We keep losing orders from small shops that run Swiss-type and gang-tool lathes. They want a slim collet chuck with a straight shank, for drills, reamers, taps and small boring bars. It stands still and the work turns. It slides into a 3/4 inch (19.05 mm) bore in a block 50 mm deep, where two M6 set screws hold it, 12 and 38 mm behind the block's front face. Screw burrs mustn't jam it in the bore. Holders sit side by side at 30 mm, so nothing wider than 25 mm, and no longer than 105 mm with a collet in, hose not counted. I'd like 10 mm of in-and-out setting with the full bore still gripping.

It has to take tool shanks from 1 to 10 mm in ordinary spring collets that any dealer stocks; the customer buys those, and the wrench, separately. A 10 mm drill mustn't slip at 8 Nm. Allow for 1,300 N of thrust and 400 N sideways at the nose. The collet's seat must run true to the shank within 0.01 mm. Tools get changed in the machine, from the front, and nobody should have to knock a stuck collet out. They also want to preset how far the tool sticks out, over at least 15 mm, without taking the hose off. Coolant comes at up to 60 bar through a hose with a G1/8 male end and must reach the tool at any setting.

Figure on 3,000 a year, and no more than 35 euros each to make. We're a normal toolholder firm: grinding, milling, turning, broaching, sawing, presswork and marking in house, with the usual suppliers for forgings, castings, sintered parts, heat treatment and plating.

# The design

The hard limit is 25 mm across, with a 10 mm tool inside it. I rate the holder a little above the brief: 1,500 N thrust, 500 N sideways at the nose and 70 bar.

**A 10 mm tool inside 25 mm**

ER collets are the ones every dealer has. ER11 stops at 7 mm. ER16 takes 10 mm and its seat is 16 mm at the mouth. I put an M19 x 1 thread around that and a 22 mm nut around the thread. The same steps around ER20, with a 20 mm seat, give 26 mm, which is too wide. The common ER16 nut is 28 mm across, so it has to be the mini pattern.

A hexagon nut for a 21 mm spanner would fit, at 24.2 mm over its corners. It leaves only 1.0 mm over the thread, and at 30 mm spacing the spanner's jaws have at most 9 mm to go into. A round nut with six slots leaves 1.5 mm and takes a stock claw wrench from the front.

The body is one plain cylinder. A flange at the brief's 25 mm would need 25 mm bar instead of 20 mm, 56% more steel per length, and nothing in the brief calls for one. The shank is 70 mm long. Spanner flats take the last 7 mm, so 63 mm is left to fill the bore, which gives 13 mm of setting in a 50 mm block. A 60 mm shank would give 3 mm.

A flat 1 mm deep and 8.5 mm wide runs from 3.5 mm behind the shank's front edge out through the tail. Both set screws land on it at every setting, and their burrs stay below the ground diameter. At the tail, a quarter turn round, two flats 16.9 mm apart take a 17 mm spanner for bench work.

With the holder drawn out 13 mm, the side force acts 37 mm in front of the block: 500 N x 37 mm = 18.5 Nm, on a section modulus of about 550 mm³, or 34 MPa. The relief groove behind the nose thread sees 29 MPa of bending plus the tightened nut's pull, 6.3 kN / 113 mm² = 56 MPa. Even if the notch trebles those 85 MPa, the core yields only at about 590 MPa. Strength isn't the problem here; truth and wear are.

**Closing 1 mm without running out of nut**

An ER16 collet closes by up to 1 mm. In the 8 degree seat that takes 0.5/tan 8° = 3.56 mm, and on the 30 degree head cone 0.5/tan 30° = 0.87 mm. The nut must therefore travel 4.4 mm after first touch. With the cone placed as it is, the back of the nut's lip is 5.0 mm in front of the mouth at first touch and still 0.6 mm in front with the collet fully closed. About six threads are engaged at first touch.

I rate the nut at 17 Nm. With friction of 0.1 at thread and cone, the force on the collet is roughly 17,000 Nmm / 2.7 mm = 6.3 kN. The cone tries to burst the nut: 6.3 kN / tan 30° / 2π = 1.7 kN of hoop pull, on about 9 mm² under a wrench slot, or 190 MPa. Hardened 42CrMo4 yields above 900 MPa and takes that easily, even trebled at the slot's corners, and its cone resists wear. The slot floors rise at 20 degrees from a depth of 2.4 mm at the face. A level floor of that depth and the same length would cut into the recess for the collet's rim; the sloping one leaves 0.9 mm.

An 8 degree taper can stay wedged when the nut is slackened, so the nut has to pull the collet out. I use an off-centre lip inside it, 16.7 mm in bore and 0.85 mm off the axis. A 17 mm collet is tilted in, gives 0.3 mm and clicks past. The lip then reaches 1.0 mm under the rim on its high side. A separate extractor ring would do the same job with one more piece to make and retain.

**A stop that lets the coolant by**

The tool's length is set by a screw in the bore behind it. An ordinary set screw with a hole through it fails twice: the tool covers the hole, and a thin shank drops in. So mine has a 6 mm tip, closed on the axis. Coolant comes up a 3 mm blind hole from the rear and leaves by a 3 mm cross hole 4.5 mm behind the face. It then runs round the tool; a 10 mm shank in the 10.5 mm bore leaves 8 mm².

The screw is M8 x 1 and 30 mm long. Its face can stand from 24 to 44 mm behind the mouth, with at least 8 mm of thread engaged at both ends. At 24 it is 3 mm clear of a closed collet; at 44 it leaves 9 mm at the tail for the hose fitting. A screwdriver slot in the tip is reached through the seat with the hose on; a 4 mm hexagon socket serves from the tail. The thread's lead angle is 2.5 degrees, so thrust can't turn it. The weakest section is at the cross hole: 1,500 N / 11 mm² = 136 MPa, against a yield of about 900 MPa.

**Three thousand true ones**

At this number, forging or sintering tools would hardly pay for themselves, so all three pieces are turned from bar.

The body is 16MnCr5, case-hardened to about 56 HRC so that shank and seat resist wear. Its nose thread is only 0.6 mm deep and the wall from thread root to seat is 0.9 mm at the mouth. Carburised from both sides, that would be hard right through, so threads and mouth face are painted with stop-off. The shank is ground first; then, held on the shank, seat and nose thread are ground in one holding. This is what makes them true to each other. It asks for a relief groove behind the thread, 17.6 mm in diameter, and a seat that runs out into the bore.

The nut is turned, with cone and thread cut in one chucking. Lip and slots are milled, then it is hardened, its cone is ground, and it is nickel-plated thinly against coolant. The stop screw comes from bar sold already tempered, which saves a heat treatment; it is blackened.

I buy no finished pieces. Collet, wrench and hose fitting are the customer's.

Assembly: wash, run the stop screw in from the tail, oil the nose thread. Click a master collet into the nut, screw it on and test with a pin, then take the collet out, run the empty nut on until its lip meets the mouth, and pack.

**Against the brief**

- Width: met, 22 mm.
- Length with a collet: met, 93.7 mm of the 105 allowed at first touch and less once closed.
- Block, set screws and burrs: met. Setting in the block: met, 13 mm where 10 is asked.
- Shanks from 1 to 10 mm: met. Those under 1.2 mm drop into the screwdriver slot and rest 2 mm deeper.
- 8 Nm without slip: to be tested. The seat alone should give 6.3 kN / tan 13.7° x 0.1 x 5 mm = 13 Nm.
- Side force: the body carries it, by the stress above; the hold of the set screws is to be tested. Thrust: the stop screw carries it if the shank reaches that far, but only the grip of the set screws keeps the shank from sliding back in the block; to be tested.
- Seat true within 0.01 mm: toleranced at 0.005, to be measured.
- Change from the front: the nut's slots allow it, but the two set screws must hold the shank against 17 Nm; to be tested. Collet release: to be tested, since under a fully closed collet the lip has only 0.5 mm of hold.
- Hose end: met, the tail's G1/8 port has 8.5 mm of full thread for a standard 8 mm end.
- Tool setting with the hose on: met, 20 mm against 15. Shanks shorter than 31 to 34 mm, depending on how far the collet closes, don't reach the stop.
- Coolant at any setting: met. In a tool bore 44 mm deep, a square-ended 10 mm shank would nearly close the passage with the stop fully back; the user would have to remember to stop 0.5 mm short. So the bore is 44.5 mm deep, which leaves π x 10 mm x 0.5 mm = 16 mm² behind the shank's rim, twice the 8 mm² round the shank. Full pressure at the tool needs a sealed collet. Holding 60 bar is to be tested.
- 35 euros: not costed; bar, machine time, heat treatment and plating have to be added up before release. Small bar, no flange, no dies and pre-tempered screw stock serve it.

Two weaknesses remain. The mouth is thin, with a land of 0.8 mm, so a seat that has been forced bell-mouthed means a scrapped body. The rated 17 Nm shouldn't do that: 6.3 kN / tan 13.7°, spread evenly over the seat's 820 mm², is a pressure of about 32 MPa, and 32 MPa x 8 mm / 0.9 mm gives about 280 MPa of hoop stress at the mouth, half the core's yield. And the single long flat leaves the holder unbalanced, so it isn't for driven spindles.

design.py (build123d, millimetres) builds the pieces and their assembly, and ends with product, the parts list, where each made piece names the folder of its shop programs. Its other words: bodies: what moves as one, the first standing still; joints: a tree, each at 0 in the pose drawn; stops: copies that meet at the end of a range; order: each copy with the way it comes from, and how far; show: about six seconds of the product at work; stands: false if it is held, hung or bolted down; mounted: what a wall, door or bench holds; comes_out: pulls right out; part_of: the larger machine; yearly: how many are made in a year; spec: the ratings, loads, sizes and flows of such a product; tolerances: datums, sizes and fits that matter, by piece.

FILE: design.py
"""Straight-shank ER16 collet chuck with a mini nut, as sold: no collet, the nut run right on."""
from math import copysign, radians, sqrt, tan

from build123d import *


# Body. The mouth is at z = 0, the tail toward -z.
SHANK_D = 19.05  # 3/4 inch h6, for the bore of a tool post
SHANK_L = 70
END_CHAMFER = 0.6
FLAT_DEPTH = 1  # long flat, for the tool post's set screws
FLAT_L = 66.5
SPANNER_AF = 16.9  # for a 17 mm spanner (ISO 691)
SPANNER_L = 5
RUNOUT_ANGLE = 30
RUNOUT_R = 3
NOSE_D, NOSE_PITCH = 19, 1  # ER16 mini thread M19 x 1
NOSE_L = 13
NECK_D, NECK_L, NECK_ANGLE = 17.6, 1.2, 30  # thread relief
SEAT_D, SEAT_ANGLE = 16, 8  # ISO 15488 (DIN 6499) ER16 seat
MOUTH_BREAK = 0.1
BORE_D, BORE_L = 10.5, 44.5  # clears a closed collet's tail, and passes coolant round a 10 mm tool, even with the stop fully back
STOP_D, STOP_PITCH = 8, 1  # M8 x 1
PORT_D, PORT_PITCH, PORT_L = 9.73, 0.907, 12  # ISO 228 G1/8 coolant port, over 8.5 of full thread; the tail face is its seat
PORT_DRILL_D, PORT_DRILL_L = 8.8, 23  # lets the stop screw pass
PORT_MOUTH_D, PORT_MOUTH_ANGLE = 10, 60  # ISO 1179-1: inside the fitting's seal
DRILL_ANGLE = 140

# Nut. The face is at z = 0, the thread toward -z.
NUT_D = 22
NUT_L = 18
FACE_CHAMFER = 0.6
REAR_CHAMFER = 0.4
OPENING_D = 13.3
OPENING_L = 1.2
SLOTS, SLOT_W, SLOT_DEPTH, SLOT_ANGLE = 6, 4, 2.4, 20  # for an ER16 mini claw wrench
SLOT_CHAMFER = 0.25
CONE_ANGLE = 30  # ISO 15488 (DIN 6499) ER16 pressure cone
RECESS_W = 1  # takes the collet's rim
LIP_AT, LIP_T = 4.7, 1  # lies free in the collet's groove over its whole 1 mm of collapse
LIP_D, LIP_OFFSET = 16.7, 0.85  # off-centre extraction lip; a collet of 17 to 17.2 clicks through it
RELIEF_D, RELIEF_W = 19.2, 2
EDGE_BREAK = 0.2  # at the opening and the thread

# Stop screw. The tool rests on its face, at z = 0; the closing collet draws the tool back and so locks the screw.
STOP_L, STOP_CHAMFER = 30, 0.7
TIP_D, TIP_L, TIP_CHAMFER = 6, 7, 0.3  # closed on the axis, so that the thinnest shank is stopped
DRIVE_W, DRIVE_DEPTH = 1.2, 2  # ISO 4766 slot, for a screwdriver through the seat; it also feeds hollow tools
COOLANT_D, OUTLET_AT = 3, 4.5  # coolant leaves sideways, where no tool can cover it
KEY_AF, KEY_L = 4.05, 4  # ISO 4029 socket for a 4 mm key, from the tail
PILOT_D, PILOT_L = 4.1, 5.5
CENTRE_D, CENTRE_ANGLE = 5, 60
STOP_AT = 34  # behind the mouth; it is set from 24, clear of a closed collet, to 44, clear of the fitting


def slope(angle):
    return tan(radians(angle))


BODY_L = NOSE_L + SHANK_L
SEAT_L = (SEAT_D - BORE_D) / 2 / slope(SEAT_ANGLE)
STOP_THREAD_END = BODY_L - PORT_DRILL_L
NECK_END = NOSE_L - (SHANK_D - NECK_D) / 2
NECK_AT = NECK_END - NECK_L
THREAD_END = NECK_AT - (NOSE_D - NECK_D) / 2 / slope(NECK_ANGLE)
CORE_D = NOSE_D - NOSE_PITCH
RECESS_AT = LIP_AT - RECESS_W
CONE_D = OPENING_D + 2 * (RECESS_AT - OPENING_L) * slope(CONE_ANGLE)
LIP_END = LIP_AT + LIP_T
SLOT_FLOOR = NUT_D / 2 - SLOT_DEPTH
SLOT_L = SLOT_DEPTH / slope(SLOT_ANGLE)
SLOT_EDGE = sqrt(NUT_D**2 - SLOT_W**2) / 2


def drilled(d, length):
    """Half section of a drilled hole from the origin, with the drill's point; a negative length goes down."""
    tip = length + copysign(d / 2 / slope(DRILL_ANGLE / 2), length)
    corners = [(0, 0), (d / 2, 0), (d / 2, length), (0, tip)]
    return corners if length > 0 else corners[::-1]


def make_body():
    with BuildPart() as body:
        # Nose, thread relief and shank
        with BuildSketch(Plane.XZ):
            Polygon((0, 0), (0, -BODY_L), (SHANK_D / 2, -BODY_L), (SHANK_D / 2, -NOSE_L),
                    (NECK_D / 2, -NECK_END), (NECK_D / 2, -NECK_AT), (NOSE_D / 2, -THREAD_END), (NOSE_D / 2, 0), align=None)
        revolve(axis=Axis.Z)
        rims = body.edges().filter_by(GeomType.CIRCLE).sort_by(Axis.Z)
        chamfer([rims[0], rims[-1]], END_CHAMFER)
        # From the nose: tool bore, collet seat and stop screw thread; from the tail: clearance bore
        with BuildSketch(Plane.XZ):
            Polygon(*drilled(BORE_D, -BORE_L), align=None)
            Polygon((0, 0), (0, -SEAT_L), (BORE_D / 2, -SEAT_L), (SEAT_D / 2, 0), align=None)
            with Locations((0, -BODY_L)):
                Polygon(*drilled(PORT_DRILL_D, PORT_DRILL_L), align=None)
        revolve(axis=Axis.Z, mode=Mode.SUBTRACT)
        chamfer(body.faces().sort_by(Axis.Z)[-1].inner_wires()[0].edges(), MOUTH_BREAK)
        Hole(STOP_D / 2)
        # Coolant port
        with Locations(Plane.YX.offset(BODY_L)):
            CounterSinkHole(PORT_D / 2, PORT_MOUTH_D / 2, PORT_L, PORT_MOUTH_ANGLE)
        # Long flat
        with BuildSketch(Plane.XY.offset(-BODY_L)):
            with Locations((0, FLAT_DEPTH - SHANK_D / 2)):
                Rectangle(SHANK_D, FLAT_DEPTH, align=(Align.CENTER, Align.MAX))
        extrude(amount=FLAT_L, mode=Mode.SUBTRACT)
        # Spanner flats, running out toward the nose
        with BuildSketch(Plane.XZ) as flats:
            with Locations((SPANNER_AF / 2, -BODY_L)):
                Polygon((0, 0), (RUNOUT_R, 0), (RUNOUT_R, SPANNER_L + RUNOUT_R / slope(RUNOUT_ANGLE)), (0, SPANNER_L), align=None)
            fillet(flats.vertices().sort_by(Axis.Y)[-2], RUNOUT_R)
            mirror(about=Plane.YZ)
        extrude(amount=SHANK_D / 2, both=True, mode=Mode.SUBTRACT)
    return body.part


def make_nut():
    with BuildPart() as slot:
        # One wrench slot: flanks with broken edges, over a floor that rises toward the rear
        with BuildSketch():
            with Locations((SLOT_FLOOR, 0)):
                Rectangle(2 * SLOT_DEPTH, SLOT_W, align=(Align.MIN, Align.CENTER))
            with Locations((SLOT_EDGE - SLOT_CHAMFER + SLOT_W / 2, 0)):
                RegularPolygon(SLOT_W, 4)
        extrude(amount=-SLOT_L)
        split(bisect_by=Plane((SLOT_FLOOR, 0, 0), z_dir=(1, 0, slope(SLOT_ANGLE))))
    with BuildPart() as nut:
        with BuildSketch():
            Circle(NUT_D / 2)
        extrude(amount=-NUT_L)
        chamfer(nut.edges().sort_by(Axis.Z)[-1], FACE_CHAMFER)
        chamfer(nut.edges().sort_by(Axis.Z)[0], REAR_CHAMFER)
        # Opening, pressure cone and recess in front of the lip; relief and thread behind it
        with BuildSketch(Plane.XZ):
            Polygon((0, 0), (0, -LIP_AT), (CORE_D / 2, -LIP_AT), (CORE_D / 2, -RECESS_AT), (CONE_D / 2, -RECESS_AT),
                    (OPENING_D / 2, -OPENING_L), (OPENING_D / 2, -EDGE_BREAK), (OPENING_D / 2 + EDGE_BREAK, 0), align=None)
            with Locations((0, -LIP_END)):
                Rectangle(RELIEF_D / 2, RELIEF_W, align=(Align.MIN, Align.MAX))
        revolve(axis=Axis.Z, mode=Mode.SUBTRACT)
        with Locations(Plane.YX.offset(NUT_L)):
            CounterSinkHole(NOSE_D / 2, NOSE_D / 2 + EDGE_BREAK, NUT_L - LIP_END, 90)
        # Extraction lip
        with BuildSketch(Plane.XY.offset(-LIP_AT)):
            with Locations((LIP_OFFSET, 0)):
                Circle(LIP_D / 2)
        extrude(amount=-LIP_T, mode=Mode.SUBTRACT)
        with PolarLocations(0, SLOTS):
            add(slot.part, mode=Mode.SUBTRACT)
    return nut.part


def make_stop_screw():
    with BuildPart() as screw:
        # Threaded length and plain tip
        with BuildSketch(Plane.XY.offset(-TIP_L)):
            Circle(STOP_D / 2)
        extrude(amount=TIP_L - STOP_L)
        chamfer(screw.edges().filter_by(GeomType.CIRCLE), STOP_CHAMFER)
        with BuildSketch():
            Circle(TIP_D / 2)
        extrude(amount=-TIP_L)
        chamfer(screw.edges().sort_by(Axis.Z)[-1], TIP_CHAMFER)
        # Blind coolant hole from the rear, and its outlet across the tip
        with BuildSketch(Plane.XZ):
            with Locations((0, -STOP_L)):
                Polygon(*drilled(COOLANT_D, STOP_L - OUTLET_AT), align=None)
                Polygon(*drilled(PILOT_D, PILOT_L), align=None)
        revolve(axis=Axis.Z, mode=Mode.SUBTRACT)
        with BuildSketch(Plane.YZ):
            with Locations((0, -OUTLET_AT)):
                Circle(COOLANT_D / 2)
        extrude(amount=TIP_D, both=True, mode=Mode.SUBTRACT)
        # Screwdriver slot
        with BuildSketch():
            Rectangle(DRIVE_W, TIP_D)
        extrude(amount=-DRIVE_DEPTH, mode=Mode.SUBTRACT)
        # Hexagon socket, broached in the deeper pilot hole
        with Locations(Plane.YX.offset(STOP_L)):
            CounterSinkHole(PILOT_D / 2, CENTRE_D / 2, KEY_L, CENTRE_ANGLE)
        with BuildSketch(Plane.XY.offset(-STOP_L)):
            RegularPolygon(KEY_AF / 2, 6, major_radius=False)
        extrude(amount=KEY_L, mode=Mode.SUBTRACT)
    return screw.part


AXIS_Z = NUT_D / 2
MOUTH = Location((LIP_END, 0, AXIS_Z), (0, -90, 0))  # the nut's face is at x = 0, its lip on the mouth

if __name__ == "__main__":
    assembly = Compound(children=[
        MOUTH * make_body(),  # Body-1
        MOUTH * Location((0, 0, LIP_END), (0, 0, 180 / SLOTS)) * make_nut(),  # Nut-1
        MOUTH * Location((0, 0, -STOP_AT)) * make_stop_screw(),  # Stop screw-1
    ])


def thread(male, d, pitch, start, end):
    return {"male": male, "d": d, "pitch": pitch, "from": [0, 0, -start], "to": [0, 0, -end]}


NUT_OFF = -360 * (NUT_L - LIP_END) / NOSE_PITCH
STOP_IN = -360 * (STOP_AT + STOP_L - BORE_L) / STOP_PITCH
STOP_OUT = 360 * (STOP_THREAD_END - STOP_AT - TIP_L) / STOP_PITCH

product = {
    "name": "Straight-shank ER16 mini collet chuck",
    "yearly": 3000,
    "part_of": "CNC lathe",
    "stands": False,
    "mounted": ["Body-1"],
    "pieces": {
        "Body": {"folder": "body", "material": "case-hardening steel 16MnCr5", "finish": "polished steel",
                 "threads": [thread(True, NOSE_D, NOSE_PITCH, 0, THREAD_END),
                             thread(False, STOP_D, STOP_PITCH, BORE_L, STOP_THREAD_END),
                             thread(False, PORT_D, PORT_PITCH, BODY_L - PORT_L, BODY_L)]},
        "Nut": {"folder": "nut", "material": "alloy steel 42CrMo4", "finish": "satin nickel",
                "threads": [thread(False, NOSE_D, NOSE_PITCH, LIP_END + RELIEF_W, NUT_L)]},
        "Stop screw": {"folder": "stop_screw", "material": "alloy steel 42CrMo4", "finish": "blackened steel",
                       "threads": [thread(True, STOP_D, STOP_PITCH, TIP_L, STOP_L)]},
    },
    "bodies": {"body": ["Body-1"], "nut": ["Nut-1"], "stop": ["Stop screw-1"]},
    "joints": [
        {"name": "nut", "type": "screw", "on": "body", "moves": "nut", "at": [0, 0, AXIS_Z], "axis": [1, 0, 0],
         "pitch": NOSE_PITCH, "range": [NUT_OFF, 0], "comes_out": True},
        {"name": "stop", "type": "screw", "on": "body", "moves": "stop", "at": [LIP_END + STOP_AT, 0, AXIS_Z], "axis": [1, 0, 0],
         "pitch": STOP_PITCH, "range": [STOP_IN, STOP_OUT], "comes_out": True},  # it comes out at either end
    ],
    "stops": [{"joint": "nut", "at": 0, "between": ["Nut-1", "Body-1"]}],  # when empty; a fully closed collet stops it 0.6 mm sooner
    "order": [
        {"put": ["Body-1"]},
        {"put": ["Stop screw-1"], "from": [1, 0, 0], "travel": BODY_L - STOP_AT},
        {"put": ["Nut-1"], "from": [-1, 0, 0], "travel": NUT_L},
    ],
    "show": [
        {"move": {"nut": NUT_OFF * 0.6}, "seconds": 2.5},
        {"move": {"stop": STOP_IN / 2}, "seconds": 1},
        {"move": {"nut": 0}, "seconds": 2.5},
    ],
    "tolerances": {
        "Body": {"general": "ISO 2768-mK", "datums": [[0, SHANK_D / 2, -BODY_L / 2], [SEAT_D / 2 + 0.4, 0, 0]], "features": [
            {"at": [0, 0, -BODY_L / 2], "d": SHANK_D, "size": "h6", "ra": 0.4},
            # Collet seat: gauge diameter at the mouth, half angle, and run-out to the shank
            {"at": [0, (SEAT_D + BORE_D) / 4, -SEAT_L / 2], "size": [-0.05, 0.05], "angle_minutes": [-1, 1], "position": 0.005, "ra": 0.4},
            {"at": [0, 0, -THREAD_END / 2], "d": NOSE_D, "position": 0.02},  # nose thread, 6g
            {"at": [0, 0, -(SEAT_L + BORE_L) / 2], "d": BORE_D, "size": "H12", "position": 0.1},  # tool bore
            {"at": [0, (PORT_MOUTH_D + SHANK_D) / 4, -BODY_L], "place": 0.1, "ra": 1.6}]},  # the port's seat
        "Nut": {"general": "ISO 2768-mK", "datums": [[0, NOSE_D / 2, (-LIP_END - RELIEF_W - NUT_L) / 2], [0, OPENING_D / 2 + 1, 0]], "features": [
            # Pressure cone: gauge diameter, half angle, and run-out to the thread
            {"at": [0, (OPENING_D + CONE_D) / 4, -(OPENING_L + RECESS_AT) / 2], "size": [-0.05, 0.05], "angle_minutes": [-10, 10], "position": 0.01, "ra": 0.4},
            {"at": [LIP_OFFSET, 0, -LIP_AT - LIP_T / 2], "d": LIP_D, "size": "H10", "position": 0.1},  # extraction lip
            *[{"at": [-LIP_D / 2, 0, -z], "place": 0.05} for z in (LIP_AT, LIP_END)]]},  # its faces
    },
    "spec": {
        "size": [LIP_END + BODY_L, NUT_D, NUT_D],
        "grams": 150,
        "mates": [["Body-1", "ER16M chuck"], ["Nut-1", "ER16M nut"], ["Body-1", "G1/8 port"],
                  ["Body-1", "straight shank 3/4 inch h6"]],
        "loads": [{"joint": "nut", "newton_metres": 17},  # tightened on a collet, which is sold apart
                  {"on": "Nut-1", "newtons": 500, "way": [0, 0, -1], "at": [0, 0, NUT_D]},  # side force; it comes through tool and collet
                  {"on": "Stop screw-1", "newtons": 1500, "way": [1, 0, 0]},  # drilling thrust
                  {"in": "Body-1", "bar": 70}],
        "flows": [{"of": "coolant", "bar": 70, "in": [LIP_END + BODY_L - 1, 0, AXIS_Z], "out": [1, 0, AXIS_Z], "bore": COOLANT_D}],
    },
}
